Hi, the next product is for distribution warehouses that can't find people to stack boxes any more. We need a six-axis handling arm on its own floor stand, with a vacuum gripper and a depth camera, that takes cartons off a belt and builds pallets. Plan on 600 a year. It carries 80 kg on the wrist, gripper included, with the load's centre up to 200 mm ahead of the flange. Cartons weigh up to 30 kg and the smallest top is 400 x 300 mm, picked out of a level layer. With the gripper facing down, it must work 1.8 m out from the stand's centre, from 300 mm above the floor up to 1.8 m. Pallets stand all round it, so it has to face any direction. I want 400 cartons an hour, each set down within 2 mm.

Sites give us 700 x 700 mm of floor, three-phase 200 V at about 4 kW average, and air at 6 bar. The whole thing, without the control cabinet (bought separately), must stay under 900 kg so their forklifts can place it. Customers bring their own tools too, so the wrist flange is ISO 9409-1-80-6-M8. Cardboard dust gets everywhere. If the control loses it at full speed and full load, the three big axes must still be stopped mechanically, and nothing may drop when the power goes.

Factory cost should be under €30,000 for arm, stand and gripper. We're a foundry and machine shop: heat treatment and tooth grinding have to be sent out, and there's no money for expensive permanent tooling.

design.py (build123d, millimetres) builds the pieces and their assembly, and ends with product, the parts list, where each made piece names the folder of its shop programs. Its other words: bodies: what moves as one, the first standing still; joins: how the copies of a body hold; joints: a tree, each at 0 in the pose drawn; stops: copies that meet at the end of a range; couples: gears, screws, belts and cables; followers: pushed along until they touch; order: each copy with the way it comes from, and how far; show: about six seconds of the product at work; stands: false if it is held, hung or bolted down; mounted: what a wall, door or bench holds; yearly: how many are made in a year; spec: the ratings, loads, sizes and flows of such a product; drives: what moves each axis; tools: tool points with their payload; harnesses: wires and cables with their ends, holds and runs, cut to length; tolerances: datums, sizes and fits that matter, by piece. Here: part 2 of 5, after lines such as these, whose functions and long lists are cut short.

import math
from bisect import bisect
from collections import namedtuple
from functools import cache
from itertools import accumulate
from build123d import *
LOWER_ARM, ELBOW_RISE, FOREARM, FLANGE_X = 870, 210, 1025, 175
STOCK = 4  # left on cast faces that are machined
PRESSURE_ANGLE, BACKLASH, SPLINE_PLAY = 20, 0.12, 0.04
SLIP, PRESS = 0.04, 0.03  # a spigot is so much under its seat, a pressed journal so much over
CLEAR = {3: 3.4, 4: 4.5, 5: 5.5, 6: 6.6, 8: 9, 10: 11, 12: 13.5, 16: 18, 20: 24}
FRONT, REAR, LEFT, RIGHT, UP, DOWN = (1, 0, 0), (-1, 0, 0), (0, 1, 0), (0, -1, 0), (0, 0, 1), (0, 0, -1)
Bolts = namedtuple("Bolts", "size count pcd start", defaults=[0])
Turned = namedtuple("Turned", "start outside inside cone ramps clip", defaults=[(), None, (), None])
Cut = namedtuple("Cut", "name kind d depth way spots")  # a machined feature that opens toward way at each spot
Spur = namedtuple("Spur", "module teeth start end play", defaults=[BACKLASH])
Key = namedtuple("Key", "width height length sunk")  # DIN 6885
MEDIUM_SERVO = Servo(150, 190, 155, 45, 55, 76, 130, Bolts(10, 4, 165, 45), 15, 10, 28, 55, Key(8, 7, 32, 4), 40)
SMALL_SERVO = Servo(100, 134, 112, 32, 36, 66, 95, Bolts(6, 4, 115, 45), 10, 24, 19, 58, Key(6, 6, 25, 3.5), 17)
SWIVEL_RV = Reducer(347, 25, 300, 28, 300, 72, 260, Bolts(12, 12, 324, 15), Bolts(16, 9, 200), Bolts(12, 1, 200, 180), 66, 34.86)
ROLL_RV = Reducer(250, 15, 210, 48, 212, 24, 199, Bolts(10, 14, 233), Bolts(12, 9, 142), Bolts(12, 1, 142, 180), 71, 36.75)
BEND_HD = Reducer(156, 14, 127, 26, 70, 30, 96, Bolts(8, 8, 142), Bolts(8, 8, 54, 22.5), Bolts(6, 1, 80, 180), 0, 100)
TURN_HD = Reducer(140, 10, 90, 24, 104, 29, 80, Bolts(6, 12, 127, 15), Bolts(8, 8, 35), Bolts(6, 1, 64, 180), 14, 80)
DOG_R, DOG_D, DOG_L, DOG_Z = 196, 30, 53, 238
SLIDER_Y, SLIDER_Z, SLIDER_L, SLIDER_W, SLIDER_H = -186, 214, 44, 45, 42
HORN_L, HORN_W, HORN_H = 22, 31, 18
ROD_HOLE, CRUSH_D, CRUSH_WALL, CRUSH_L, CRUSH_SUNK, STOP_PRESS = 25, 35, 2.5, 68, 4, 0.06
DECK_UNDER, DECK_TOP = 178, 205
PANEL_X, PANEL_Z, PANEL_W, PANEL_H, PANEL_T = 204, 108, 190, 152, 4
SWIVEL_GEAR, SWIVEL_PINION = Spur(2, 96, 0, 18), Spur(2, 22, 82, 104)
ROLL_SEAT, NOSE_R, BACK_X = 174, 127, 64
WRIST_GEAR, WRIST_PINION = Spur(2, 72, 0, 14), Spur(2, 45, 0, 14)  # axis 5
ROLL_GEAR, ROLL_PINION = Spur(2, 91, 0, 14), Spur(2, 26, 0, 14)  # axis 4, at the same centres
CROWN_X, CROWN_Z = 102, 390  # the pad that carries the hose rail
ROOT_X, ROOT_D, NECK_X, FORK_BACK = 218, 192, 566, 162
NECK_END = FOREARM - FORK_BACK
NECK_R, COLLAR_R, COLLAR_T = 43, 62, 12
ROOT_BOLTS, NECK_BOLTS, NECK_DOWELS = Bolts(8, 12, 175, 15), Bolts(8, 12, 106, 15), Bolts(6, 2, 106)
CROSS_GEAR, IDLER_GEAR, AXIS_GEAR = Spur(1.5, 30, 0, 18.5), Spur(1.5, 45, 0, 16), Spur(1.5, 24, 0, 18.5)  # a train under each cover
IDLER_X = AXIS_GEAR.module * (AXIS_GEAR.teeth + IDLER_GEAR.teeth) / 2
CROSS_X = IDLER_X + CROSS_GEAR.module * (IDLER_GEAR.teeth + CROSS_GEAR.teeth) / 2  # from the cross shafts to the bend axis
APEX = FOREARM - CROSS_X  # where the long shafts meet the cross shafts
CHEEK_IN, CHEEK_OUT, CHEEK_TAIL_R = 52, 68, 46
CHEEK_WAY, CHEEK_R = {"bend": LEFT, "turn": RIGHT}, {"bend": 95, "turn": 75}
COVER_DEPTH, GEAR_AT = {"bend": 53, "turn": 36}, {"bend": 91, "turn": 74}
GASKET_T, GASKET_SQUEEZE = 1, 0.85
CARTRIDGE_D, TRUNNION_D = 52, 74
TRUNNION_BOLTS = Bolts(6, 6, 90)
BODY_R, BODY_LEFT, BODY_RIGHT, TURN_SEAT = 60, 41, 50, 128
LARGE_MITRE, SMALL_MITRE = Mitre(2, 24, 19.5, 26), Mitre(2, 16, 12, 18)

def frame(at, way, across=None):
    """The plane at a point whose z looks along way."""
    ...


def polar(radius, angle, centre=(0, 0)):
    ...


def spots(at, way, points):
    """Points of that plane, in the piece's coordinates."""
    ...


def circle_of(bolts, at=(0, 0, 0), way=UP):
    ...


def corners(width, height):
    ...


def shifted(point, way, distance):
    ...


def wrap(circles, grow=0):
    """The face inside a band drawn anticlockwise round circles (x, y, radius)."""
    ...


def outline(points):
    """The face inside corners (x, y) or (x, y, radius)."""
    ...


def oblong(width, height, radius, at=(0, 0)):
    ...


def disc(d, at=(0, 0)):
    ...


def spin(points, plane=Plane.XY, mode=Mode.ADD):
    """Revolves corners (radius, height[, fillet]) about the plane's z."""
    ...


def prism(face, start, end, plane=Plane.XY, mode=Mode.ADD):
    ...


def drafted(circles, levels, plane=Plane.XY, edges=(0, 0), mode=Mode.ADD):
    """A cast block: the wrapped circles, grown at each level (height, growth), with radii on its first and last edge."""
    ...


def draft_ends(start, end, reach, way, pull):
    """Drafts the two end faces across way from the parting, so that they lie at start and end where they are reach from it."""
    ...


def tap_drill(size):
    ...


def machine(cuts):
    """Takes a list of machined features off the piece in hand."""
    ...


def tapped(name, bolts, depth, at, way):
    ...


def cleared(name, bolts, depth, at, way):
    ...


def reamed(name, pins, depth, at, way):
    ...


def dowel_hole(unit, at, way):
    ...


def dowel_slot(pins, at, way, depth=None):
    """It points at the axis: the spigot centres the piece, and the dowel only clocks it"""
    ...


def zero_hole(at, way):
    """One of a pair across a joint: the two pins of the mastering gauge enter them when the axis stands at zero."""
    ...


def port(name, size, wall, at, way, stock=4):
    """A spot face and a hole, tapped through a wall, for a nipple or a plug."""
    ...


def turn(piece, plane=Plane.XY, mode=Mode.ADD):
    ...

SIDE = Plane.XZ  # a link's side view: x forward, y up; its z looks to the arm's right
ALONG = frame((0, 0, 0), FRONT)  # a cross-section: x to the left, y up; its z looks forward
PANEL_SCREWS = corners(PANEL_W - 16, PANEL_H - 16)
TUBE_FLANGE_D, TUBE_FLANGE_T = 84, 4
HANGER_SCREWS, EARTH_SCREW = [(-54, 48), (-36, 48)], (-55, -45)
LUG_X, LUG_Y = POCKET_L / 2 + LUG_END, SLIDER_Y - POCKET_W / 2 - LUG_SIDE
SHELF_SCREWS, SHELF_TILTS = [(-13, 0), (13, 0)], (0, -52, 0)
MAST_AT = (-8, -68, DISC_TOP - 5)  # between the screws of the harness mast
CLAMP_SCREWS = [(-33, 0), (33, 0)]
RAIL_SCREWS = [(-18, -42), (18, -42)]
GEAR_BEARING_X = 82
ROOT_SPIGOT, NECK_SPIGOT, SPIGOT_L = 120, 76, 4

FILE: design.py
FOREARM_SKIN = [(78, ROOT_X + 19, 3), (77, 270, 200), (72, 330, 250), (53, 440, 300), (47, 500, 200), (47, NECK_X - 46, 20)]
FOREARM_PLUGS = [(x, 0, 81) for x in (256, 304)]  # two bosses with bright plugs; what leaks past a seal is let out here
FOREARM_CUTS = [
    Cut("root face", "face", ROOT_D + 10, STOCK + 3, REAR, [(ROOT_X, 0, 0)]),
    Cut("root seat", "seat", ROOT_SPIGOT, 16, REAR, [(ROOT_X, 0, 0)]),
    Cut("back of the root flange", "backface", 158, 10, REAR, [(ROOT_X + COLLAR_T, 0, 0)]),
    cleared("root screws", ROOT_BOLTS, COLLAR_T + 1, (ROOT_X, 0, 0), REAR),
    Cut("front face", "face", 2 * COLLAR_R + 10, STOCK + 3, FRONT, [(NECK_X, 0, 0)]),
    Cut("neck seat", "seat", NECK_SPIGOT, SPIGOT_L + 1, FRONT, [(NECK_X, 0, 0)]),
    tapped("neck screws", NECK_BOLTS, 19, (NECK_X, 0, 0), FRONT),
    reamed("dowels", NECK_DOWELS, 9, (NECK_X, 0, 0), FRONT),
    *(cut for at in FOREARM_PLUGS for cut in port("drain plug", 10, 20, at, UP)),
]


@cache
def forearm_casting():
    flange = ROOT_D / 2
    with BuildPart() as forearm:
        spin([(0, ROOT_X - 8), (flange, ROOT_X - 8), (flange, ROOT_X + 14), *FOREARM_SKIN, (COLLAR_R, NECK_X - 26, 4), (COLLAR_R, NECK_X + 8), (0, NECK_X + 8)], ALONG)
        draft_ends(ROOT_X - 3, NECK_X + 3, 100, FRONT, UP)
        for at in FOREARM_PLUGS:
            spin([(0, -10), (15, -10), (12, 1.5, 1.5), (0, 1.5)], Plane(at))
    return forearm.part


@cache
def forearm_core():  # the hollow inside
    with BuildPart() as core:
        spin([(0, ROOT_X - 8), (ROOT_SPIGOT / 2 - STOCK, ROOT_X - 8), (ROOT_SPIGOT / 2 - STOCK, ROOT_X + 8), (64, ROOT_X + 20), *((r - 10, x, f) for r, x, f in FOREARM_SKIN[1:-1]),
              (34, NECK_X - 16), (34, NECK_X + 8), (0, NECK_X + 8)], ALONG)
    return core.part


def make_forearm():
    with BuildPart() as forearm:
        add(forearm_casting())
        add(forearm_core(), mode=Mode.SUBTRACT)
        machine(FOREARM_CUTS)
    return forearm.part


NECK_TIP, NECK_BEARING_X, NECK_SEAL_X = NECK_END + SPIGOT_L, NECK_END - 13, NECK_END - 51  # rear faces of the bend mitre's fixed bearing and of its seal
NECK_CUTS = [cut for x, way in ((NECK_X, REAR), (NECK_END, FRONT)) for tip in [shifted((x, 0, 0), way, SPIGOT_L)] for cut in (
    Cut("end face", "face", 2 * COLLAR_R + 10, STOCK + 2, way, [tip]),
    Cut("spigot", "spigot", NECK_SPIGOT - SLIP, SPIGOT_L, way, [tip]),
    Cut("back of the flange", "backface", 2 * NECK_R + 2, 10, way, [shifted((x, 0, 0), way, -COLLAR_T)]),
    cleared("flange screws", NECK_BOLTS, COLLAR_T + 1, (x, 0, 0), way),
    dowel_slot(NECK_DOWELS, (x, 0, 0), way, COLLAR_T + 1))] + [
    Cut("fixed bearing's seat", "seat", 62, NECK_TIP - NECK_BEARING_X, FRONT, [(NECK_TIP, 0, 0)]),
    Cut("seat for bearing and seal", "seat", 52, NECK_BEARING_X - NECK_SEAL_X, FRONT, [(NECK_BEARING_X, 0, 0)]),
    Cut("circlip groove", "groove", 65, 2.15, FRONT, [(NECK_BEARING_X + 14.15, 0, 0)]),
]


@cache
def wrist_neck_casting():
    start, end = NECK_X - SPIGOT_L - 3, NECK_END + SPIGOT_L + 3
    with BuildPart() as neck:
        spin([(0, start - 2), (COLLAR_R, start - 2), (COLLAR_R, NECK_X + 14), (NECK_R, NECK_X + 18, 4),
              (NECK_R, NECK_END - 18, 4), (COLLAR_R, NECK_END - 14), (COLLAR_R, end + 2), (0, end + 2)], ALONG)
        draft_ends(start, end, 60, FRONT, UP)
    return neck.part


@cache
def wrist_neck_core():  # the hollow inside
    with BuildPart() as core:
        spin([(0, NECK_X - 10), (29, NECK_X - 10), (29, NECK_X + 18, 8), (NECK_R - 9, NECK_X + 30, 8), (NECK_R - 9, NECK_SEAL_X - 40, 8),
              (22.5, NECK_SEAL_X - 5, 3), (22.5, NECK_END + 10), (0, NECK_END + 10)], ALONG)  # its cone leads the bend shaft to its spline
    return core.part


def make_wrist_neck():
    with BuildPart() as neck:
        add(wrist_neck_casting())
        add(wrist_neck_core(), mode=Mode.SUBTRACT)
        machine(NECK_CUTS)
    return neck.part


CROSS = (-CROSS_X, 0)
CHEEK = {side: [(0, 0, r), (*CROSS, CHEEK_TAIL_R)] for side, r in CHEEK_R.items()}
COVER_SEAT = 10  # across the seat of a screw head; 4.8 of wall stay behind it
COVER_SCREWS = {side: [*(polar(r - COVER_SEAT / 2, a) for a in (-102, -51, 0, 51, 102)), *(polar(CHEEK_TAIL_R - COVER_SEAT / 2, a, CROSS) for a in (118, 180, 242))]
                for side, r in CHEEK_R.items()}
CARTRIDGE_SCREWS = [polar(31.5, a) for a in (-68, 68)]
IDLER = (-IDLER_X, 0)
TRUNNION_SCREWS = [at[:2] for at in circle_of(TRUNNION_BOLTS) if math.dist(at[:2], IDLER) > 20]  # the idler's stud stands in place of the sixth
STUD_PILOT, STUD_SUNK, STUD_FOOT = 12, 2, 22
FORK_NIPPLE, FORK_VENT = ((-CROSS_X, y, -36.5) for y in (26, -26))
FORK_CUTS = [
    *(cut for side, way in CHEEK_WAY.items() for face in [shifted((0, 0, 0), way, CHEEK_OUT)] for cut in (
        Cut("cover face", "face", (270, 200), STOCK + 3, way, spots(face, way, [(-35, 0)])),
        Cut("cartridge seat", "seat", CARTRIDGE_D, CHEEK_OUT + 1, way, spots(face, way, [CROSS])),
        Cut("bend axis seat", "seat", BEND_HD.spigot if way == LEFT else TRUNNION_D, CHEEK_OUT - CHEEK_IN + 1, way, [face]),
        tapped("reducer screws", BEND_HD.case_bolts, 19, face, way) if way == LEFT else Cut("trunnion screws", "tap", TRUNNION_BOLTS.size, 19, way, spots(face, way, TRUNNION_SCREWS)),
        Cut("cartridge screws", "tap", 5, 12, way, spots(shifted(face, REAR, CROSS_X), way, CARTRIDGE_SCREWS)),
        Cut("cover screws", "tap", 4, 10.5, way, spots(face, way, COVER_SCREWS[side])))),
    Cut("idler stud's seat", "seat", STUD_PILOT, STUD_SUNK + 0.2, RIGHT, [(-IDLER_X, -CHEEK_OUT, 0)]),
    Cut("idler stud's screw", "tap", 6, 19, RIGHT, [(-IDLER_X, -CHEEK_OUT, 0)]),
    *port("grease nipple", 6, 13, FORK_NIPPLE, DOWN),
    *port("grease vent", 6, 13, FORK_VENT, DOWN),
    zero_hole((0, -(CHEEK_IN + CHEEK_OUT) / 2 - 1, -CHEEK_R["turn"]), DOWN),
    Cut("rear face", "face", (150, 140), STOCK + 2, REAR, [(-FORK_BACK, 0, 0)]),
    Cut("neck seat", "seat", NECK_SPIGOT, SPIGOT_L + 1, REAR, [(-FORK_BACK, 0, 0)]),
    Cut("room for the mitre gears", "pocket", 54, FORK_BACK - CROSS_X - 20, REAR, [(SPIGOT_L + 1 - FORK_BACK, 0, 0)]),
    tapped("neck screws", NECK_BOLTS, 19, (-FORK_BACK, 0, 0), REAR),
    reamed("dowels", NECK_DOWELS, 9, (-FORK_BACK, 0, 0), REAR),
]


@cache
def wrist_fork_casting():
    with BuildPart() as fork:
        for side, way in CHEEK_WAY.items():
            prism(wrap(CHEEK[side]), 0, CHEEK_OUT + 8, frame((0, 0, 0), way))
        draft_ends(-CHEEK_OUT - 3, CHEEK_OUT + 3, 100, LEFT, UP)
        prism(outline([(k * (CHEEK_IN + dy), k * z) for k in (1, -1) for dy, z in ((2.5, -100), (0, 0), (2.5, 100))]), -200, 100, ALONG, Mode.SUBTRACT)
        spin([(0, -60), (43, -60), (43, -CHEEK_IN), (38, -44, 8), (38, 44, 8), (43, CHEEK_IN), (43, 60), (0, 60)], frame((-CROSS_X, 0, 0), LEFT))
        spin([(0, -FORK_BACK - 8), (COLLAR_R, -FORK_BACK - 8), (COLLAR_R, 26 - FORK_BACK, 5), (30, 2 - CROSS_X), (0, 2 - CROSS_X)], ALONG)
        draft_ends(-FORK_BACK - 3, 100, 100, FRONT, UP)
    return fork.part


@cache
def wrist_fork_core():  # the hollow inside
    reach = CHEEK_OUT + 8
    with BuildPart() as core:
        prism(disc(CARTRIDGE_D - 6, CROSS), -reach, reach, SIDE)
        prism(disc(42), -FORK_BACK - 8, -CROSS_X, ALONG)
        spin([(0, -reach), (TRUNNION_D / 2 - 3, -reach), (TRUNNION_D / 2 - 3, -20), (BEND_HD.spigot / 2 - 3, 20), (BEND_HD.spigot / 2 - 3, reach), (0, reach)], frame((0, 0, 0), LEFT))
    return core.part


def make_wrist_fork():
    with BuildPart() as fork:
        add(wrist_fork_casting())
        add(wrist_fork_core(), mode=Mode.SUBTRACT)
        machine(FORK_CUTS)
    return fork.part


BEND_OUT = CHEEK_OUT - BEND_HD.out  # y of the bend reducer's output face
BODY_FLOOR = BEND_OUT - 9
BODY_BEARINGS, TRUNNION_BEARING = (40, 80), 29
BODY_NIPPLE, BODY_VENT = (0, 8, 5 - BODY_R), (99, 0, -55)
BODY_CUTS = [
    Cut("turn reducer face", "face", TURN_HD.od + 12, STOCK + 2, FRONT, [(TURN_SEAT, 0, 0)]),
    Cut("turn reducer seat", "seat", TURN_HD.spigot, 25, FRONT, [(TURN_SEAT, 0, 0)]),
    Cut("room for the wave generator", "pocket", 52, 5, FRONT, [(TURN_SEAT - 25, 0, 0)]),
    Cut("bearing seat", "seat", 42, TURN_SEAT - 30 - BODY_BEARINGS[0], FRONT, [(TURN_SEAT - 30, 0, 0)]),
    Cut("way for the pinion", "pocket", 37, BODY_BEARINGS[0] - 26, FRONT, [(BODY_BEARINGS[0], 0, 0)]),
    Cut("circlip groove", "groove", 44.5, 1.85, FRONT, [(BODY_BEARINGS[1] + 13.75, 0, 0)]),
    tapped("turn reducer screws", TURN_HD.case_bolts, 12, (TURN_SEAT, 0, 0), FRONT),
    Cut("trunnion side", "spotface", 2 * BODY_R + 8, STOCK + 2, RIGHT, [(0, -BODY_RIGHT, 0)]),
    Cut("seat for the trunnion's bearing and seal", "seat", 72, BODY_RIGHT - TRUNNION_BEARING, RIGHT, [(0, -BODY_RIGHT, 0)]),
    Cut("gear chamber", "pocket", 69, TRUNNION_BEARING + BODY_FLOOR, RIGHT, [(0, -TRUNNION_BEARING, 0)]),
    Cut("reducer side", "spotface", BEND_HD.spigot + 5, 10, LEFT, [(0, BODY_LEFT, 0)]),
    Cut("output seat", "seat", BEND_HD.out_d, BODY_LEFT - BEND_OUT, LEFT, [(0, BODY_LEFT, 0)]),
    cleared("output screws", BEND_HD.out_bolts, 10, (0, BEND_OUT, 0), LEFT),
    dowel_hole(BEND_HD, (0, BEND_OUT, 0), LEFT),
    *(Cut("grease way", "drill", tap_drill(6), depth, DOWN, [at]) for at, depth in ((BODY_NIPPLE, 24), (BODY_VENT, 37))),
    *port("grease nipple", 6, 8, BODY_NIPPLE, DOWN, 6),
    *port("grease vent", 6, 8, BODY_VENT, DOWN, 8),
    zero_hole((0, -20, 1 - BODY_R), DOWN),
    zero_hole((TURN_SEAT - 7, 0, TURN_HD.od / 2), UP),
]


@cache
def wrist_body_casting():
    bell = TURN_HD.od / 2
    with BuildPart() as body:
        spin([(0, -BODY_RIGHT - 3), (BODY_R - 3, -BODY_RIGHT - 3, 3), (BODY_R, 0), (BODY_R - 3, BODY_LEFT + 3, 3), (0, BODY_LEFT + 3)], frame((0, 0, 0), LEFT))
        spin([(0, 20), (40, 20), (47, 60, 40), (47, 95, 10), (bell, 114, 4), (bell, TURN_SEAT + 6), (0, TURN_SEAT + 6)], ALONG)
        draft_ends(-100, TURN_SEAT + 3, 75, FRONT, LEFT)
        drafted([(BODY_VENT[0] + x, BODY_VENT[2] + z, 4) for x, z in ((-6, 1), (8, 1), (-6, 12))], [(-10, -0.5), (0, 0), (10, -0.5)], SIDE, edges=(2, 2))
    return body.part


@cache
def wrist_body_core():  # the hollow inside
    with BuildPart() as core:
        spin([(0, 3 - BODY_FLOOR), (30, 3 - BODY_FLOOR, 4), (31, BODY_RIGHT + 3), (0, BODY_RIGHT + 3)], frame((0, 0, 0), RIGHT))
        spin([(0, 0), (15, 0), (15, TURN_SEAT - 22, 3), (42, TURN_SEAT - 22, 3), (42, TURN_SEAT + 6), (0, TURN_SEAT + 6)], ALONG)
    return core.part


def make_wrist_body():
    with BuildPart() as body:
        add(wrist_body_casting())
        add(wrist_body_core(), mode=Mode.SUBTRACT)
        machine(BODY_CUTS)
    return body.part


COVER_RIM, COVER_LAND, COVER_WALL = 14.5, 6, 4  # COVER_LAND: the height of the screw heads' seats
COVER_PLUGS, PLUG_BOSS, PLUG_SUNK = [(36, 0), (-82, 0)], 4, 1.5  # grease inlet and outlet, each over a boss inside
COVER_CUTS = {side: [
    Cut("rim", "face", (270, 200), 3, DOWN, [(-30, 0, 0)]),
    Cut("screws", "drill", CLEAR[4], COVER_LAND + 1, DOWN, [(x, y, 0) for x, y in screws]),
    Cut("screw head seats", "plunge", COVER_SEAT, COVER_DEPTH[side] - COVER_LAND, UP, [(x, y, COVER_DEPTH[side]) for x, y in screws]),
    *(cut for at in COVER_PLUGS for cut in port("grease plug", 6, 10, (*at, COVER_DEPTH[side] - PLUG_SUNK), UP, 2)),
] for side, screws in COVER_SCREWS.items()}


@cache
def cover_casting(side):
    with BuildPart() as cover:
        drafted(CHEEK[side], [(-3, 0), (COVER_LAND + 1, -0.4), (COVER_DEPTH[side], -10)], edges=(0, 14))
    return cover.part


@cache
def cover_core(side):  # the hollow inside
    with BuildPart() as core:
        drafted(CHEEK[side], [(-20, -COVER_RIM - 2), (-3, -COVER_RIM), (COVER_DEPTH[side] - COVER_WALL, -COVER_RIM - 1.6)], edges=(0, 10))
        for at in COVER_PLUGS:
            spin([(0, -PLUG_BOSS), (9, -PLUG_BOSS, 2), (12, 0), (0, 0)], Plane((*at, COVER_DEPTH[side] - COVER_WALL)), Mode.SUBTRACT)
    return core.part


def wrist_cover(side):
    with BuildPart() as cover:
        add(cover_casting(side))
        add(cover_core(side), mode=Mode.SUBTRACT)
        machine(COVER_CUTS[side])
    return cover.part


def make_bend_cover():
    return wrist_cover("bend")


def make_turn_cover():
    return wrist_cover("turn")


def cover_gasket(side):
    with BuildPart() as gasket:
        prism(wrap(CHEEK[side], -0.5) - wrap(CHEEK[side], -COVER_RIM) - [disc(CLEAR[4], at) for at in COVER_SCREWS[side]], 0, GASKET_T)
    return gasket.part


def make_bend_gasket():
    return cover_gasket("bend")


def make_turn_gasket():
    return cover_gasket("turn")


# ================================================================ gears, shafts and turned pieces

# All teeth are finished after hardening: spur gears are ground, mitre gears lapped in pairs.
JOURNAL = 0.01  # k5 under an inner ring
GEAR_KEY, LONG_KEY = Key(4, 4, 16, 2.5), Key(5, 5, 16, 3)


def tip_d(gear):
    return round(gear.module * (gear.teeth + (2 if isinstance(gear, Spur) else math.sqrt(2))), 1)


def half_tooth(module, teeth, radius, play=BACKLASH):
    """Half the angle that an involute tooth takes up at a radius."""
    pitch, angle = module * teeth / 2, math.radians(PRESSURE_ANGLE)
    here = math.acos(min(1, pitch * math.cos(angle) / radius))
    return math.degrees(math.pi / (2 * teeth) - play / (2 * pitch) + (math.tan(angle) - angle) - (math.tan(here) - here))


def spur_teeth(gear):
    """Cuts the gaps between a spur gear's teeth; a tooth stands on +x."""
    pitch = gear.module * gear.teeth / 2
    root, tip = pitch - 1.25 * gear.module, pitch + 1.2 * gear.module
    low = max(root, pitch * math.cos(math.radians(PRESSURE_ANGLE)))
    flank = [(r, 180 / gear.teeth - half_tooth(gear.module, gear.teeth, r, gear.play)) for r in (low, (low + tip) / 2, tip)]
    with BuildSketch() as gap:
        with BuildLine():
            for k in (1, -1):
                ThreePointArc([polar(r, k * a) for r, a in flank])
                if low > root:
                    Line(polar(root, k * flank[0][1]), polar(low, k * flank[0][1]))
            Line(polar(root, flank[0][1]), polar(root, -flank[0][1]))
            Line(polar(tip, flank[2][1]), polar(tip, -flank[2][1]))
        make_face()
    gaps = [Pos(0, 0, gear.start) * Rot(0, 0, (k + 0.5) * 360 / gear.teeth) * gap.face() for k in range(gear.teeth)]
    extrude(gaps, gear.end - gear.start, dir=UP, mode=Mode.SUBTRACT)


def socket_corners(spline):
    """The outline of the socket for an involute spline; a groove lies on +x."""
    radii = [spline.module * (spline.teeth / 2 + h) for h in (-1.1, -0.4, 0.4, 1.15)]
    flank = [(r, half_tooth(spline.module, spline.teeth, r, 0)) for r in radii]
    return [polar(r, 360 * k / spline.teeth - side * a) for k in range(spline.teeth) for side in (1, -1) for r, a in flank[::side]]


def mitre_gap(gear):
    """One gap of a straight mitre gear, on the back cone: two flanks of the equivalent spur gear and a round root."""
    teeth = gear.teeth * math.sqrt(2)
    pitch = gear.module * teeth / 2
    flank = [polar(r, 180 / teeth - half_tooth(gear.module, teeth, r), (-pitch, 0)) for r in (pitch + h * gear.module for h in (-0.68, 0.2, 1.2))]
    back_cone = Plane((gear.module * gear.teeth / 2, 0, gear.module * gear.teeth / 2), x_dir=(1, 0, -1), z_dir=(1, 0, 1))
    other = [(x, -y) for x, y in flank]
    with BuildSketch() as gap:
        with BuildLine():
            ThreePointArc(flank)
            ThreePointArc(other)
            ThreePointArc(flank[0], (-1.22 * gear.module, 0), other[0])
            Line(flank[2], other[2])
        make_face()
    return back_cone * gap.face()


def mitre_teeth(gear):
    """Cuts a mitre gear's gaps, which run toward the apex at the origin; a gap lies on +x."""
    rim = mitre_gap(gear).outer_wire()
    gap = Solid.make_loft([rim.scale(k, about=(0, 0, 0)) for k in (0.6, 1.25)], ruled=True)
    with PolarLocations(0, gear.teeth):
        add(gap, mode=Mode.SUBTRACT)


def keyway_top(bore, key):
    return bore / 2 + key.height - key.sunk + 0.3


def keyway(bore, key, start, end):
    """The slot in a hub, toward +x."""
    prism(Pos(keyway_top(bore, key) / 2, 0) * outline(corners(keyway_top(bore, key), key.width)), start, end, mode=Mode.SUBTRACT)


def key_seat(shaft, key, start):
    return Cut("key seat", "slot", (key.width, key.length), key.sunk, FRONT, [(shaft / 2, 0, start + key.length / 2)])


def turned_piece(blank, cuts=(), gear=None, hub_key=None, splines=(), sockets=()):
    with BuildPart() as piece:
        turn(blank)
        machine(cuts)
        if hub_key:
            keyway(*hub_key)
        if gear:
            (spur_teeth if isinstance(gear, Spur) else mitre_teeth)(gear)
        for spline in splines:
            spur_teeth(spline)
        for spline in sockets:
            prism(outline(socket_corners(spline)), spline.start, spline.end, mode=Mode.SUBTRACT)
    return piece.part


# ---------------------------------------------------------------- axis 1
ORING_CORD, TUBE_ORING_AT, TUBE_L = 3, 11, 160
CABLE_TUBE = Turned(0, [(TUBE_FLANGE_D - SLIP, TUBE_FLANGE_T), (SWIVEL_RV.bore - 0.1, TUBE_ORING_AT - 2), (SWIVEL_RV.bore - 1.6 * ORING_CORD, TUBE_ORING_AT + 2),
                        (SWIVEL_RV.bore - 0.1, 18), (60, TUBE_L)], [(54, TUBE_L)], ramps=[(60, TUBE_L)])
CENTRE_BOLTS, CENTRE_D, SWIVEL_GEAR_Z = Bolts(6, 6, 82), 98, 310
GEAR_WEB = (-3, 9)
SWIVEL_GEAR_BLANK = Turned(-5, [(110, 0), (tip_d(SWIVEL_GEAR), SWIVEL_GEAR.end), (140, 21)], [(CENTRE_D, GEAR_WEB[0]), (SWIVEL_RV.bore, GEAR_WEB[1]), (118, 10), (125, 21)])
SWIVEL_GEAR_CUTS = [cleared("screws", CENTRE_BOLTS, 13, (0, 0, GEAR_WEB[1]), UP),
                    Cut("screw heads", "counterbore", 11, 6, UP, circle_of(CENTRE_BOLTS, (0, 0, GEAR_WEB[1])))]
SWIVEL_PINION_BLANK = Turned(MEDIUM_SERVO.collar, [(46, 66), (36, SWIVEL_PINION.start), (tip_d(SWIVEL_PINION), SWIVEL_PINION.end)],
                             [(MEDIUM_SERVO.shaft, 50), (35.6, 56), (25, 59), (9, 94), (14, SWIVEL_PINION.end)])
SWIVEL_PINION_KEY = (MEDIUM_SERVO.shaft, MEDIUM_SERVO.key, MEDIUM_SERVO.collar, 51)


def make_cable_tube():
    return turned_piece(CABLE_TUBE)


def make_swivel_gear():
    return turned_piece(SWIVEL_GEAR_BLANK, SWIVEL_GEAR_CUTS, SWIVEL_GEAR)


def make_swivel_pinion():
    return turned_piece(SWIVEL_PINION_BLANK, gear=SWIVEL_PINION, hub_key=SWIVEL_PINION_KEY)


# ---------------------------------------------------------------- through the forearm
# Two tubes, one inside the other, float on involute splines between gears that have their own bearings. Each has END_FLOAT to a wall at both ends.
# As the wrist goes on, the outer spline enters first and then guides the inner.
OUTER_SPLINE, INNER_SPLINE = Spur(1, 26, 0, 26, SPLINE_PLAY), Spur(0.6, 17, 0, 18, SPLINE_PLAY)
SOCKET_BORE, SOCKET_RELIEF, STUB_NECK, RUN_OUT, END_FLOAT = 24.4, 29, 8.5, 10, 0.5
SHAFT_D, RING_T = 12, 2
BEND_SHAFT_X, TURN_SHAFT_X = (193, APEX - 77), (160, APEX - 88)
BEND_SHAFT_L, TURN_SHAFT_L = (front - rear for rear, front in (BEND_SHAFT_X, TURN_SHAFT_X))


def placed(spline, start, length=None):
    return spline._replace(start=start, end=start + (length or spline.end))


# Each is a sawn precision tube (outside, bore) with two hardened ends, which are pressed in, laser-welded, and straightened with it.
TUBES, END_L, PLUG_L = {"bend": (30, 24), "turn": (18, 12)}, {"bend": 46, "turn": 32}, 14
TUBE_LENGTH = {"bend": BEND_SHAFT_L - 2 * END_L["bend"], "turn": TURN_SHAFT_L - 2 * END_L["turn"]}
END_PLUG = {side: [(d, END_L[side]), (bore + PRESS, END_L[side] + PLUG_L)] for side, (d, bore) in TUBES.items()}
SPLINE_END = Turned(0, [(tip_d(OUTER_SPLINE), OUTER_SPLINE.end), (23.4, OUTER_SPLINE.end + RUN_OUT + 4), *END_PLUG["bend"]], [(19.5, END_L["bend"] + PLUG_L)])
END_SOCKET = placed(INNER_SPLINE, 0, 15)
SOCKET_END = Turned(0, END_PLUG["turn"], [(9, END_SOCKET.end), (12.5, INNER_SPLINE.end + END_FLOAT), (8, 21), (0, END_L["turn"] + PLUG_L)], ramps=[(9, 0)])

# Each mitre gear is one piece with its shaft; z counts from their apex. The bend mitre runs in the neck, and the turn mitre runs inside it.
MITRE_BEARINGS = {"6908": APEX - NECK_BEARING_X - 12, "6808": 85, "6901": 24, "6801": 57}
STACK_END = {"bend": MITRE_BEARINGS["6808"] + 7 + RING_T, "turn": MITRE_BEARINGS["6801"] + 5 + RING_T}  # where each circlip bears
MITRE_SEAL, MITRE_SOCKET = 67, placed(OUTER_SPLINE, APEX - BEND_SHAFT_X[1] + 3, 22)
BEND_MITRE = Turned(LARGE_MITRE.start, [(tip_d(LARGE_MITRE), LARGE_MITRE.end), (43, MITRE_BEARINGS["6908"] - 5), (40 + JOURNAL, 108)],
                    [(24, MITRE_BEARINGS["6901"] + 6), (19, MITRE_BEARINGS["6801"]), (21, MITRE_SEAL), (24, MITRE_SOCKET.start - 3 - END_FLOAT),
                     (SOCKET_RELIEF, MITRE_SOCKET.start), (SOCKET_BORE, MITRE_SOCKET.end), (SOCKET_RELIEF, 108)],
                    LARGE_MITRE, [(40 + JOURNAL, 108), (SOCKET_RELIEF, 108), (SOCKET_BORE, MITRE_SOCKET.end)], (37.5, STACK_END["bend"] - 0.1, STACK_END["bend"] + 1.75))
MITRE_STUB = placed(INNER_SPLINE, APEX - TURN_SHAFT_X[1])
TURN_MITRE = Turned(SMALL_MITRE.start, [(tip_d(SMALL_MITRE), SMALL_MITRE.end), (16, MITRE_BEARINGS["6901"] - RING_T), (SHAFT_D + JOURNAL, MITRE_STUB.start - RUN_OUT),
                                        (STUB_NECK, MITRE_STUB.start), (tip_d(INNER_SPLINE), MITRE_STUB.end)],
                    cone=SMALL_MITRE, ramps=[(SHAFT_D + JOURNAL, MITRE_STUB.start - RUN_OUT)], clip=(11.5, STACK_END["turn"] - 0.1, STACK_END["turn"] + 1))
# Each of the six cones is set by the ring between its shoulder and its first bearing. The rings are drawn at their middle length, and stocked to 0.4 each way in steps of 0.05.
# The pinions' end screws take up the difference. On the two long mitres a closing ring does, which is chosen last, to fill the gap under the circlip.
CLOSING_RING = {"bend": Turned(0, [(43.6, RING_T)], [(40.1, RING_T)]), "turn": Turned(0, [(14.8, RING_T)], [(SHAFT_D + 0.1, RING_T)])}
SETTING_RING, DISTANCE_RING = Turned(0, [(46, 5)], [(40.1, 5)]), Turned(0, [(15.8, RING_T)], [(SHAFT_D + 0.1, RING_T)])
MITRE_SPACER = Turned(MITRE_BEARINGS["6908"] + 12, [(44, MITRE_BEARINGS["6808"])], [(40.1, MITRE_BEARINGS["6808"])])


def make_bend_shaft():
    return ring(*TUBES["bend"][::-1], TUBE_LENGTH["bend"])


def make_turn_shaft():
    return ring(*TUBES["turn"][::-1], TUBE_LENGTH["turn"])


def make_spline_end():
    return turned_piece(SPLINE_END, splines=[OUTER_SPLINE])


def make_socket_end():
    return turned_piece(SOCKET_END, sockets=[END_SOCKET])


def make_bend_mitre():
    return turned_piece(BEND_MITRE, gear=LARGE_MITRE, sockets=[MITRE_SOCKET])


def make_turn_mitre():
    return turned_piece(TURN_MITRE, gear=SMALL_MITRE, splines=[MITRE_STUB])


def make_setting_ring():
    return turned_piece(SETTING_RING)


def make_distance_ring():
    return turned_piece(DISTANCE_RING)


def make_bend_closing_ring():
    return turned_piece(CLOSING_RING["bend"])


def make_turn_closing_ring():
    return turned_piece(CLOSING_RING["turn"])


def make_mitre_spacer():
    return turned_piece(MITRE_SPACER)


# ---------------------------------------------------------------- in the elbow housing; z counts from axis 3 unless a piece starts at 0
BEND_GEAR_X, ROLL_GEAR_X, HUB_BEARING_X, HUB_END, COUPLING_SEAL_X = 88, 110, 205, 225, 115
INPUT_BOLTS, ROLL_CENTRE_D, ROLL_WEB = Bolts(5, 6, 78), 88, 11
WRIST_PINION_BLANK, ROLL_PINION_BLANK = (Turned(0, [(tip_d(gear), gear.end), (36, 36)], [(SMALL_SERVO.shaft, 36)]) for gear in (WRIST_PINION, ROLL_PINION))
WRIST_PINION_KEY = (SMALL_SERVO.shaft, SMALL_SERVO.key, 0, 36)
ROLL_GEAR_BLANK = Turned(0, [(tip_d(ROLL_GEAR), ROLL_GEAR.end)], [(65, 7), (59, ROLL_WEB), (ROLL_CENTRE_D, ROLL_GEAR.end)])
ROLL_GEAR_CUTS = [cleared("screws", INPUT_BOLTS, ROLL_WEB + 1, (0, 0, 0), DOWN), Cut("screw heads", "counterbore", 9.5, 5.2, DOWN, circle_of(INPUT_BOLTS))]
# The bend gear is shut in between a bearing in the housing and one in the roll flange; a third on its hub carries the roll gear.
HUB_SOCKET = placed(OUTER_SPLINE, BEND_SHAFT_X[0] + 3, 22)
BEND_GEAR = placed(WRIST_GEAR, BEND_GEAR_X)
BEND_GEAR_BLANK = Turned(GEAR_BEARING_X - 7, [(50 + JOURNAL, GEAR_BEARING_X), (54, BEND_GEAR.start), (tip_d(WRIST_GEAR), BEND_GEAR.end), (54, ROLL_GEAR_X),
                                              (50 + JOURNAL, ROLL_GEAR_X + 8), (48, HUB_BEARING_X), (45 + JOURNAL, HUB_END)],
                         [(40, COUPLING_SEAL_X), (33, 150), (SOCKET_BORE, BEND_SHAFT_X[0] - END_FLOAT), (SOCKET_RELIEF, HUB_SOCKET.start), (SOCKET_BORE, HUB_SOCKET.end), (SOCKET_RELIEF, HUB_END)],
                         ramps=[(45 + JOURNAL, HUB_END), (SOCKET_RELIEF, HUB_END), (SOCKET_BORE, HUB_SOCKET.end)])
COUPLING_STUB = placed(INNER_SPLINE, TURN_SHAFT_X[0])
COUPLING = Turned(BACK_X + SMALL_SERVO.collar, [(30, 134), (16, COUPLING_STUB.start - RUN_OUT - 4), (STUB_NECK, COUPLING_STUB.start), (tip_d(INNER_SPLINE), COUPLING_STUB.end)],
                  [(SMALL_SERVO.shaft, 118), (25.2, 124), (18, 126), (0, COUPLING_STUB.end)], ramps=[(30, 134)])
COUPLING_KEY = (SMALL_SERVO.shaft, SMALL_SERVO.key, COUPLING.start, 119)
COUPLING_CUTS = [Cut("set screw", "tap", 5, 8, REAR, [(-15, 0, COUPLING.start + 8)])]
ROLL_OUT, FLANGE_END = ROLL_SEAT + ROLL_RV.out, ROOT_X + SPIGOT_L
ROLL_FLANGE = Turned(ROLL_OUT - 2, [(ROLL_RV.nose, ROLL_OUT + 10), (ROOT_D, ROOT_X), (ROOT_SPIGOT - 2 * SLIP, FLANGE_END)],
                     [(ROLL_RV.out_d, ROLL_OUT), (58, HUB_BEARING_X + 7.2), (53, FLANGE_END - 8), (62, FLANGE_END)])
ROLL_HEADS = 12.5  # the output screws are sunk so deep under the forearm
ROLL_FLANGE_CUTS = [
    cleared("output screws", ROLL_RV.out_bolts, ROOT_X - ROLL_OUT + 1, (0, 0, ROOT_X), UP),
    Cut("screw heads", "counterbore", 19, ROLL_HEADS, UP, circle_of(ROLL_RV.out_bolts, (0, 0, ROOT_X))),
    dowel_slot(ROLL_RV.dowel, (0, 0, ROOT_X), UP, ROOT_X - ROLL_OUT + 1),
    tapped("forearm screws", ROOT_BOLTS, 13.5, (0, 0, ROOT_X), UP),
    zero_hole((-ROLL_RV.nose / 2, 0, ROLL_OUT + 5), REAR),
]


def make_wrist_pinion():
    return turned_piece(WRIST_PINION_BLANK, gear=WRIST_PINION, hub_key=WRIST_PINION_KEY)


def make_roll_pinion():
    return turned_piece(ROLL_PINION_BLANK, gear=ROLL_PINION, hub_key=WRIST_PINION_KEY)


def make_roll_gear():
    return turned_piece(ROLL_GEAR_BLANK, ROLL_GEAR_CUTS, ROLL_GEAR)


def make_bend_gear():
    return turned_piece(BEND_GEAR_BLANK, gear=BEND_GEAR, sockets=[HUB_SOCKET])


def make_coupling():
    return turned_piece(COUPLING, COUPLING_CUTS, hub_key=COUPLING_KEY, splines=[COUPLING_STUB])


def make_roll_flange():
    return turned_piece(ROLL_FLANGE, ROLL_FLANGE_CUTS)


# ---------------------------------------------------------------- in the wrist; z counts from each pinion's apex
INNER_BEARING, PINION_BEARING, GEAR_SEAT, CLAMP_RING_T = 38, 8, 19.5, 3
PINION_GEAR = {"bend": LARGE_MITRE, "turn": SMALL_MITRE}
PINION = {side: Turned(gear.start, [(tip_d(gear), gear.end), (16, INNER_BEARING - RING_T), (SHAFT_D + JOURNAL, GEAR_AT[side] + GEAR_SEAT)], cone=gear)
          for side, gear in PINION_GEAR.items()}
PINION_CUTS = {side: [key_seat(SHAFT_D + JOURNAL, GEAR_KEY, at + RING_T + 0.5), Cut("end screw", "tap", 5, 13, UP, [(0, 0, at + GEAR_SEAT)])] for side, at in GEAR_AT.items()}
# The flange pinion runs in a matched pair of angular-contact bearings, back to back on two sleeves that are paired to one length.
# Its end screw clamps the wave generator of axis 6, a spacer and both inner rings against its shoulder, and so preloads the pair.
GENERATOR_X = (TURN_SEAT - 26, TURN_SEAT - 2)
FLANGE_PINION = Turned(SMALL_MITRE.start, [(tip_d(SMALL_MITRE), SMALL_MITRE.end), (24, BODY_BEARINGS[0] - RING_T), (20 + JOURNAL, BODY_BEARINGS[1] + 11), (TURN_HD.bore - 0.02, GENERATOR_X[1] - 1)],
                       cone=SMALL_MITRE)
FLANGE_PINION_CUTS = [key_seat(TURN_HD.bore, LONG_KEY, GENERATOR_X[0] + 2), Cut("end screw", "tap", 5, 13, UP, [(0, 0, GENERATOR_X[1] - 1)])]
GENERATOR_SPACER = Turned(BODY_BEARINGS[1] + 12, [(26, GENERATOR_X[0])], [(TURN_HD.bore + 0.1, GENERATOR_X[0])])
PINION_RING = Turned(BODY_BEARINGS[0] - RING_T, [(26, BODY_BEARINGS[0])], [(20.1, BODY_BEARINGS[0])])
INNER_SLEEVE, OUTER_SLEEVE = (Turned(BODY_BEARINGS[0] + 12, [(d, BODY_BEARINGS[1])], [(bore, BODY_BEARINGS[1])]) for d, bore in ((26, 20.1), (41.9, 36)))
BEARING_BORES = {side: [(28, INNER_BEARING + PINION_BEARING), (24, at - PINION_BEARING), (28, at)] for side, at in GEAR_AT.items()}
SPACER = {side: Turned(bores[0][1], [(16, bores[1][1])], [(12.2, bores[1][1])]) for side, bores in BEARING_BORES.items()}
EAR_TOP = CHEEK_OUT + 6
CARTRIDGE_EARS = [circle for at in CARTRIDGE_SCREWS for circle in ((0, 0, 29), (*at, 5))]
CARTRIDGE = {side: Turned(INNER_BEARING - 2, [(CARTRIDGE_D - SLIP, CHEEK_OUT), (76, EAR_TOP), *([(40, at)] if at > EAR_TOP else [])], BEARING_BORES[side])
             for side, at in GEAR_AT.items()}
CARTRIDGE_CUTS = [Cut("screws", "drill", CLEAR[5], 7, UP, [(x, y, EAR_TOP) for x, y in CARTRIDGE_SCREWS])]
TRUNNION = Turned(TRUNNION_BEARING, [(50 + JOURNAL, TRUNNION_BEARING + 12), (56, CHEEK_IN), (TRUNNION_D - SLIP, CHEEK_OUT), (102, EAR_TOP)], BEARING_BORES["turn"],
                  ramps=[(56, TRUNNION_BEARING + 12)])
TRUNNION_CUTS = [Cut("screws", "drill", CLEAR[TRUNNION_BOLTS.size], 7, UP, [(*at, EAR_TOP) for at in TRUNNION_SCREWS]),
                 Cut("room for the idler's stud", "pocket", STUD_FOOT + 2, 7, UP, [(*IDLER, EAR_TOP)])]
CROSS_GEAR_BLANK, AXIS_GEAR_BLANK = (Turned(0, [(tip_d(gear), gear.end)], [(SHAFT_D + 2 * JOURNAL, gear.end)]) for gear in (CROSS_GEAR, AXIS_GEAR))
TRAIN_KEY = (SHAFT_D, GEAR_KEY, 0, AXIS_GEAR.end)
IDLER_BLANK = Turned(0, [(tip_d(IDLER_GEAR), IDLER_GEAR.end)], [(28 - JOURNAL, 7), (24, 9), (28 - JOURNAL, IDLER_GEAR.end)])
# The bend idler's stud stands on a ring that is centred on the reducer and held by its screws; the turn idler's stands on the fork.
IDLER_RING_T, IDLER_RISE = 8, 4
STUD_AT = {"bend": CHEEK_OUT + BEND_HD.flange + IDLER_RING_T, "turn": CHEEK_OUT}
STUD = {side: Turned(at - STUD_SUNK, [(STUD_PILOT - SLIP / 2, at), (STUD_FOOT, seat - 2), (18.5, seat), (15 - JOURNAL, seat + IDLER_GEAR.end + 0.1)], [(6.4, seat + IDLER_GEAR.end + 0.1)])
        for side, at in STUD_AT.items() for seat in [GEAR_AT[side] + IDLER_RISE]}
SUNK_SCREW, *RING_SCREWS = circle_of(BEND_HD.case_bolts._replace(start=180), (0, 0, IDLER_RING_T))
IDLER_RING = Turned(0, [(BEND_HD.od, IDLER_RING_T)], [(BEND_HD.nose, IDLER_RING_T)])
IDLER_RING_CUTS = [
    Cut("screws", "drill", CLEAR[8], IDLER_RING_T + 1, UP, RING_SCREWS),
    Cut("room for the screw under the idler", "pocket", 15, IDLER_RING_T + 1, UP, [shifted(SUNK_SCREW, REAR, 0.5)]),
    Cut("stud's seat", "seat", STUD_PILOT, STUD_SUNK + 0.2, UP, [(*IDLER, IDLER_RING_T)]),
    Cut("stud's screw", "tap", 6, IDLER_RING_T + 2, UP, [(*IDLER, IDLER_RING_T)]),
]
TURN_OUT, NOSE_CAP_X = TURN_SEAT + TURN_HD.out, TURN_SEAT + TURN_HD.flange
NOSE_CAP = Turned(NOSE_CAP_X, [(TURN_HD.od, NOSE_CAP_X + 5), (116, 167)], [(TURN_HD.nose, 154), (102, 160), (110, 167)])
NOSE_CAP_CUTS = [cleared("screws", TURN_HD.case_bolts, 6, (0, 0, NOSE_CAP_X), DOWN)]
# ISO 9409-1-80-6-M8
TOOL_BOLTS, TOOL_PILOT, PILOT_DEPTH, TOOL_DOWEL = Bolts(8, 6, 80, 30), 50, 13, (40, 0)
TOOL_FLANGE = Turned(TURN_OUT - 2, [(100, FLANGE_X)], [(TURN_HD.out_d, TURN_OUT), (14, FLANGE_X - PILOT_DEPTH), (TOOL_PILOT, FLANGE_X)], ramps=[(100, TURN_OUT - 2)])
TOOL_FLANGE_CUTS = [
    cleared("output screws", TURN_HD.out_bolts, 6, (0, 0, FLANGE_X - PILOT_DEPTH), UP),
    tapped("tool screws", TOOL_BOLTS, 12, (0, 0, FLANGE_X), UP),
    Cut("dowel", "ream", 8, 9, UP, [(*TOOL_DOWEL, FLANGE_X)]),
    dowel_slot(TURN_HD.dowel, (0, 0, TURN_OUT), DOWN),
    zero_hole((-50, 0, FLANGE_X - 4), REAR),
]


def make_bend_pinion():
    return turned_piece(PINION["bend"], PINION_CUTS["bend"], LARGE_MITRE)


def make_turn_pinion():
    return turned_piece(PINION["turn"], PINION_CUTS["turn"], SMALL_MITRE)


def make_flange_pinion():
    return turned_piece(FLANGE_PINION, FLANGE_PINION_CUTS, SMALL_MITRE)


def make_generator_spacer():
    return turned_piece(GENERATOR_SPACER)


def make_pinion_ring():
    return turned_piece(PINION_RING)


def make_inner_sleeve():
    return turned_piece(INNER_SLEEVE)


def make_outer_sleeve():
    return turned_piece(OUTER_SLEEVE)


def make_cross_gear():
    return turned_piece(CROSS_GEAR_BLANK, gear=CROSS_GEAR, hub_key=TRAIN_KEY)


def make_axis_gear():
    return turned_piece(AXIS_GEAR_BLANK, gear=AXIS_GEAR, hub_key=TRAIN_KEY)


def make_idler_gear():
    return turned_piece(IDLER_BLANK, gear=IDLER_GEAR)


def make_bend_stud():
    return turned_piece(STUD["bend"])


def make_turn_stud():
    return turned_piece(STUD["turn"])


def make_idler_ring():
    return turned_piece(IDLER_RING, IDLER_RING_CUTS)


def make_long_spacer():
    return turned_piece(SPACER["bend"])


def make_short_spacer():
    return turned_piece(SPACER["turn"])


def cartridge(side):
    with BuildPart() as housing:
        turn(CARTRIDGE[side])
        prism(disc(80) - wrap(CARTRIDGE_EARS), CHEEK_OUT, EAR_TOP, mode=Mode.SUBTRACT)
        machine(CARTRIDGE_CUTS)
    return housing.part


def make_bend_cartridge():
    return cartridge("bend")


def make_turn_cartridge():
    return cartridge("turn")


def make_trunnion():
    return turned_piece(TRUNNION, TRUNNION_CUTS)


def make_nose_cap():
    return turned_piece(NOSE_CAP, NOSE_CAP_CUTS)


def make_tool_flange():
    return turned_piece(TOOL_FLANGE, TOOL_FLANGE_CUTS)


def make_clamp_ring():
    with BuildPart() as ring:  # spreads the heads of the bend reducer's output screws over the aluminium
        with BuildSketch():
            Circle(34)
            Circle(19, mode=Mode.SUBTRACT)
            with Locations(circle_of(BEND_HD.out_bolts)):
                Circle(4.25, mode=Mode.SUBTRACT)
        extrude(amount=CLAMP_RING_T)
    return ring.part


# ---------------------------------------------------------------- the stop of axis 1
STOP_DOG = Turned(0, [(DOG_D + STOP_PRESS, DOG_L)])
STOP_ROD = Turned(4 - LUG_X, [(ROD_HOLE - 0.2, LUG_X - 4)])
CRUSH_SLEEVE = Turned(-CRUSH_SUNK, [(CRUSH_D + STOP_PRESS, CRUSH_L)], [(CRUSH_D - 2 * CRUSH_WALL, CRUSH_L - CRUSH_WALL), (ROD_HOLE + 0.5, CRUSH_L)])
SLIDER_CUTS = [*(Cut("sleeve seat", "seat", CRUSH_D, CRUSH_SUNK, way, [shifted((0, 0, 0), way, SLIDER_L / 2)]) for way in (FRONT, REAR)),
               Cut("bore", "ream", ROD_HOLE, SLIDER_L - CRUSH_SUNK - 2, FRONT, [(SLIDER_L / 2 - CRUSH_SUNK, 0, 0)])]


def slider_blank():
    with BuildPart() as blank:
        prism(outline(corners(SLIDER_L, SLIDER_W)), -SLIDER_H / 2, SLIDER_H / 2 + HORN_H)
    return blank.part


def horn_outline():
    """It stands on the outer side, clear of the reducer's screws."""
    return oblong(HORN_L, HORN_W, 2, (0, (HORN_W - SLIDER_W) / 2 + 0.5))


def make_stop_slider():
    with BuildPart() as slider:
        add(slider_blank())
        prism(outline(corners(SLIDER_L, SLIDER_W)) - horn_outline(), SLIDER_H / 2, SLIDER_H / 2 + HORN_H, mode=Mode.SUBTRACT)
        machine(SLIDER_CUTS)
    return slider.part


def make_stop_dog():
    return turned_piece(STOP_DOG)


def make_stop_rod():
    return turned_piece(STOP_ROD)


def make_crush_sleeve():
    return turned_piece(CRUSH_SLEEVE)


# ================================================================ sheet metal

# An angle: its foot lies on z = 0 toward -x, its leg rises with the outer face on x = 0.
# Outlines and holes are (distance from the outer corner, y); each outline begins and ends at the bend, which is width wide.
Angle = namedtuple("Angle", "t radius width foot foot_holes leg leg_holes")


def tab(length, width):
    return [(length, -width / 2, 5), (length, width / 2, 5)]


CLAMP_H, SLEEVE_D, CLAMP_SINK = 33, 50, 7  # DIN 3015-1 group 6: the bore's height and diameter, the depth of the screw heads
SHELF_FOOT, SHELF_CLAMP, LONG_CLAMP, OUTRIGGER_FOOT, TAIL_CLAMP = 30, 64, 112, 44, 40
OUTRIGGER_CLAMP, OUTRIGGER_SPLAY = 286, 35  # its clamp points outward, so that the slack over the shoulder always bows away from the arm
SHELF = Angle(6, 8, 46, tab(40, 46), [(SHELF_FOOT, y, CLEAR[6]) for y, _ in SHELF_SCREWS], tab(110, 46), [(SHELF_CLAMP + u, 0, 6) for u, _ in CLAMP_SCREWS])
LONG_SHELF = SHELF._replace(leg=tab(LONG_CLAMP + 46, 46), leg_holes=[(LONG_CLAMP + u, 0, 6) for u, _ in CLAMP_SCREWS])  # its clamp passes outside the stop's lug
OUTRIGGER = Angle(10, 23, 46, tab(60, 46), [(OUTRIGGER_FOOT, y, CLEAR[8]) for y, _ in SHELF_SCREWS],
                  [(OUTRIGGER_CLAMP - 60, -23), (OUTRIGGER_CLAMP - 44, -38, 8), *tab(OUTRIGGER_CLAMP + 46, 76), (OUTRIGGER_CLAMP - 44, 38, 8), (OUTRIGGER_CLAMP - 60, 23)],
                  [(*polar(u, -OUTRIGGER_SPLAY, (OUTRIGGER_CLAMP, 0)), 6) for u, _ in CLAMP_SCREWS])
TAIL_BRACKET = SHELF._replace(leg=[(16, -23), (24, -45, 4), *tab(56, 90), (24, 45, 4), (16, 23)], leg_holes=[(TAIL_CLAMP, y, 6) for y, _ in CLAMP_SCREWS])
# The harness is tied to the hanger's toe, behind the connector plate, and to the mast's, on the turret. Between them it bends up onto axis 1, and twists
TWIST_L, TWIST_START, TWIST_TOP, TOE_GAP = 545, (-92, 0, 30), 520, 16
HANGER_FOOT, HANGER_SIDE = HANGER_SCREWS[0][1] - TOE_GAP, -sum(x for x, _ in HANGER_SCREWS) / 2
HANGER_TOE, HANGER_REACH, MAST_TOE = DECK_UNDER - TWIST_START[2], -TWIST_START[0] - HANGER_SIDE, TWIST_TOP - MAST_AT[2]


def toe(u, root, tie):
    """Corners of a finger that reaches sideways from a leg's edge and turns along the harness, with a head that keeps the tie on it."""
    wide_near, near, far, wide_far = (tie + beyond * math.copysign(1, tie) for beyond in (-13, -8, 8, 13))
    return [(u - 30, root, 4), (u - 30, far, 8), (u + 6, far), (u + 6, wide_far), (u + 14, wide_far, 3), (u + 14, wide_near, 3), (u + 6, wide_near), (u + 6, near),
            (u - 10, near, 4), (u - 10, root)]


HANGER_HOOK = [(8, -26, 6), (8, 8), (13, 8), (13, 16, 3), (-13, 16, 3), (-13, 8), (-8, 8), (-8, -8, 3)]  # about the tie
HANGER = Angle(8, 10, 36, tab(42, 36), [(HANGER_FOOT, x + HANGER_SIDE, CLEAR[6]) for x, _ in HANGER_SCREWS],
               [(50, -18, 30), *((HANGER_TOE + u, HANGER_REACH + y, *r) for u, y, *r in HANGER_HOOK), (40, 18, 30)], [])
MAST = SHELF._replace(leg=[(MAST_TOE - 10, -23, 20), *toe(MAST_TOE, 23, -MAST_AT[1])[-2::-1]], leg_holes=[])
# The hose rail, in the elbow housing's side view.
RAIL_Y = RAIL_SCREWS[0][1] + 48
RAIL_CLAMPS, RAIL_TIE = [(262, 436, 22), (438, 444, -30)], (56, 434)  # each clamp with the hose's slope
RAIL_TAIL = (-165, 306)
RAIL_OUTLINE = [(130, 427, 3), (243, 442, 8), (265, 389, 6), (293, 400, 6), (272, 452, 8), (430, 460, 6), (402, 413, 6), (428, 398, 6), (462, 456, 8), (515, 446, 5), (519, 464, 5),
                (450, 490, 60), (245, 482, 200), (-62, 448, 60), (-135, 404, 70), (-187, 328, 40), (-187, 285, 5), (-143, 285, 5), (-143, 342, 30),
                (-114, 385, 40), (-52, 422, 30), (74, 427, 3)]
# The arm's own air, valve and camera lines end at this bracket on the rail, and the dress pack is plugged in there
BRACKET_AT, BRACKET_SOCKETS, BULKHEAD_HOLE = (-85, RAIL_Y, 434), {"air": 32, "valve": 61, "camera": 87}, {"air": 20.2, "valve": 16.2, "camera": 16.2}
SOCKET_BRACKET = Angle(4, 5, 34, tab(60, 34), [(u, 0, CLEAR[6]) for u in (27, 49)], tab(103, 34), [(u, 0, BULKHEAD_HOLE[line]) for line, u in BRACKET_SOCKETS.items()])
RAIL = Angle(10, 23, 56, tab(60, 56), [(RAIL_Y - y, -x, CLEAR[8]) for x, y in RAIL_SCREWS], [(p[1] - CROWN_Z, CROWN_X - p[0], *p[2:]) for p in RAIL_OUTLINE],
             [*((z - CROWN_Z, CROWN_X - x, 6) for clamp in RAIL_CLAMPS for u, _ in CLAMP_SCREWS for x, z in [polar(u, 90 + clamp[2], clamp)]),
              *((RAIL_TAIL[1] - CROWN_Z, CROWN_X - RAIL_TAIL[0] + u, 6) for u, _ in SHELF_SCREWS),
              *((BRACKET_AT[2] - CROWN_Z, CROWN_X - BRACKET_AT[0] - u, 6) for u, _, _ in SOCKET_BRACKET.foot_holes)])


def flap(angle, points, holes=()):
    root = angle.t + angle.radius
    face = outline([(root, -angle.width / 2), *points, (root, angle.width / 2)])
    return face - [disc(d, (u, y)) for u, y, d in holes] if holes else face


def bent(angle):
    root = angle.t + angle.radius
    with BuildPart() as piece:
        prism(flap(angle, angle.foot, angle.foot_holes), -angle.t, 0, Plane((0, 0, 0), x_dir=REAR, z_dir=DOWN))
        prism(flap(angle, angle.leg, angle.leg_holes), 0, angle.t, Plane((0, 0, 0), x_dir=UP, z_dir=REAR))
        revolve(Pos(-angle.t / 2, 0, root) * outline(corners(angle.t, angle.width)), Axis((-root, 0, root), LEFT), 90)
    return piece.part


def make_harness_shelf():
    return bent(SHELF)


def make_long_shelf():
    return bent(LONG_SHELF)


def make_socket_bracket():
    return bent(SOCKET_BRACKET)


def make_outrigger():
    return bent(OUTRIGGER)


def make_tail_bracket():
    return bent(TAIL_BRACKET)


def make_harness_hanger():
    return bent(HANGER)


def make_harness_mast():
    return bent(MAST)


def make_hose_rail():
    return bent(RAIL)


# The base's two panels, seen from outside
MAIN_SOCKETS = {"power": (-52, 0), "encoder": (52, 0)}  # 59 between their latches, for a hand
Hood = namedtuple("Hood", "length height gland")
HOODS = {"power": Hood(120, 76, 50), "encoder": Hood(73, 58, 28)}  # heavy-duty sizes 24 B with an M50 gland, and 10 B with an M25
SOCKET_SCREWS, SOCKET_FLANGE = {name: corners(32, hood.length + 10) for name, hood in HOODS.items()}, 4.5
USER_SOCKETS, AIR_INLET = {"valve": (-13, -46), "camera": (13, -46)}, (0, 42)
BOARD_W, BOARD_H, BOARD_T, BOARD_Y, STANDOFF_H = 130, 64, 1.6, 14, 10
BOARD_SCREWS = corners(BOARD_W - 10, BOARD_H - 10)
BATTERY_Y, BATTERY_SCREWS = -35, [(-36, 0), (36, 0)]


def panel():
    return oblong(PANEL_W - 4, PANEL_H, 6) - [disc(CLEAR[5], at) for at in PANEL_SCREWS]


def make_connector_plate():
    with BuildPart() as plate:
        prism(panel(), 0, PANEL_T)
        with BuildSketch():
            for name, at in MAIN_SOCKETS.items():
                with Locations(at):
                    RectangleRounded(35, HOODS[name].length - 7, 2)
                    with Locations(SOCKET_SCREWS[name]):
                        Circle(2)
            with Locations(*USER_SOCKETS.values()):
                Circle(BULKHEAD_HOLE["valve"] / 2)
            with Locations(AIR_INLET):
                Circle(BULKHEAD_HOLE["air"] / 2)
        extrude(amount=PANEL_T, mode=Mode.SUBTRACT)
    return plate.part


def make_battery_cover():
    with BuildPart() as cover:
        prism(panel(), 0, PANEL_T)
        with BuildSketch():
            with Locations([(x, y + BOARD_Y) for x, y in BOARD_SCREWS] + [(x, BATTERY_Y) for x, _ in BATTERY_SCREWS]):
                Circle(CLEAR[3] / 2)
        extrude(amount=PANEL_T, mode=Mode.SUBTRACT)
    return cover.part


def make_encoder_board():
    with BuildPart() as board:
        with BuildSketch():
            Rectangle(BOARD_W, BOARD_H)
            with Locations(BOARD_SCREWS):
                Circle(1.6, mode=Mode.SUBTRACT)
        extrude(amount=BOARD_T)
    return board.part


# ================================================================ gripper; z counts from its adapter's back

ADAPTER_T, GRIPPER_BOLTS = 14, Bolts(8, 4, 168, 45)
GRIPPER_L, GRIPPER_W, GRIPPER_H = 370, 270, 84
CAP_T, CAP_GASKET_T, FOAM_T = 12, 2, 20
HOUSING_L = GRIPPER_L - 2 * (CAP_T + CAP_GASKET_T)
SOLE = ADAPTER_T + GRIPPER_H
# Inside: a bay for the ejector over five vacuum grooves, each with a row of restrictors
GROOVE_PITCH, GROOVE_W, GROOVE_H, GROOVE_Z = 48, 44, 14, SOLE - 11
GROOVES = [k * GROOVE_PITCH for k in range(-2, 3)]
SUCTION_HOLES = [(k * 36, y) for y in GROOVES for k in range(-4, 5)]
CAP_SCREWS = [*((y, z + ADAPTER_T + GRIPPER_H / 2) for y, z in corners(GRIPPER_W - 16, GRIPPER_H - 16)), (0, ADAPTER_T + 8), (-24, 74), (24, 74)]
EJECTOR_Y, EJECTOR_Z = -96, 48
EJECTOR_SCREWS = [(EJECTOR_Y + y, EJECTOR_Z) for y in (-16, 16)]
AIR_PORT, VALVE_PORT = (-40, EJECTOR_Y), (-100, EJECTOR_Y)
CAMERA_SCREWS, CAMERA_Y = [(-25, -119), (25, -119)], -156
HOSE_PLATE_T, HOLDER_Y = 6, -76
HOSE_PLATE_SCREWS, HOLDER_SCREWS = corners(38, 26), [(-19, HOLDER_Y), (19, HOLDER_Y)]
ADAPTER = Turned(-SPIGOT_L, [(TOOL_PILOT - SLIP, 0), (190, ADAPTER_T)], [(30, ADAPTER_T)])
ADAPTER_CUTS = [
    cleared("flange screws", TOOL_BOLTS, ADAPTER_T + 1, (0, 0, ADAPTER_T), UP),
    cleared("gripper screws", GRIPPER_BOLTS, ADAPTER_T + 1, (0, 0, ADAPTER_T), UP),
    Cut("screw heads", "counterbore", 14, 8.2, UP, circle_of(TOOL_BOLTS, (0, 0, ADAPTER_T))),
    dowel_slot(Bolts(8, 1, TOOL_BOLTS.pcd), (0, 0, ADAPTER_T), UP, ADAPTER_T + 1),
]
HOUSING_CUTS = [
    tapped("adapter screws", GRIPPER_BOLTS, 17, (0, 0, ADAPTER_T), DOWN),
    Cut("camera bracket screws", "tap", 4, 9, DOWN, [(x, y, ADAPTER_T) for x, y in CAMERA_SCREWS]),
    Cut("ways to the ejector", "pocket", 22, 7, DOWN, [(x, y, ADAPTER_T) for x, y in (AIR_PORT, VALVE_PORT)]),
    Cut("restrictors", "drill", 1, 4.5, UP, [(x, y, SOLE) for x, y in SUCTION_HOLES]),
    *(cut for way in (FRONT, REAR) for x in [way[0] * HOUSING_L / 2] for cut in (
        Cut("end face", "face", (GRIPPER_W, GRIPPER_H), 1, way, [(x, 0, ADAPTER_T + GRIPPER_H / 2)]),
        Cut("cap screws", "tap", 6, 14, way, [(x, y, z) for y, z in CAP_SCREWS]))),
]
# The caps lie on their outer faces; x and y are the gripper's y and z.
CAP_HOLES = Cut("screws", "drill", CLEAR[6], CAP_T + 0.5, UP, [(y, z, CAP_T) for y, z in CAP_SCREWS])
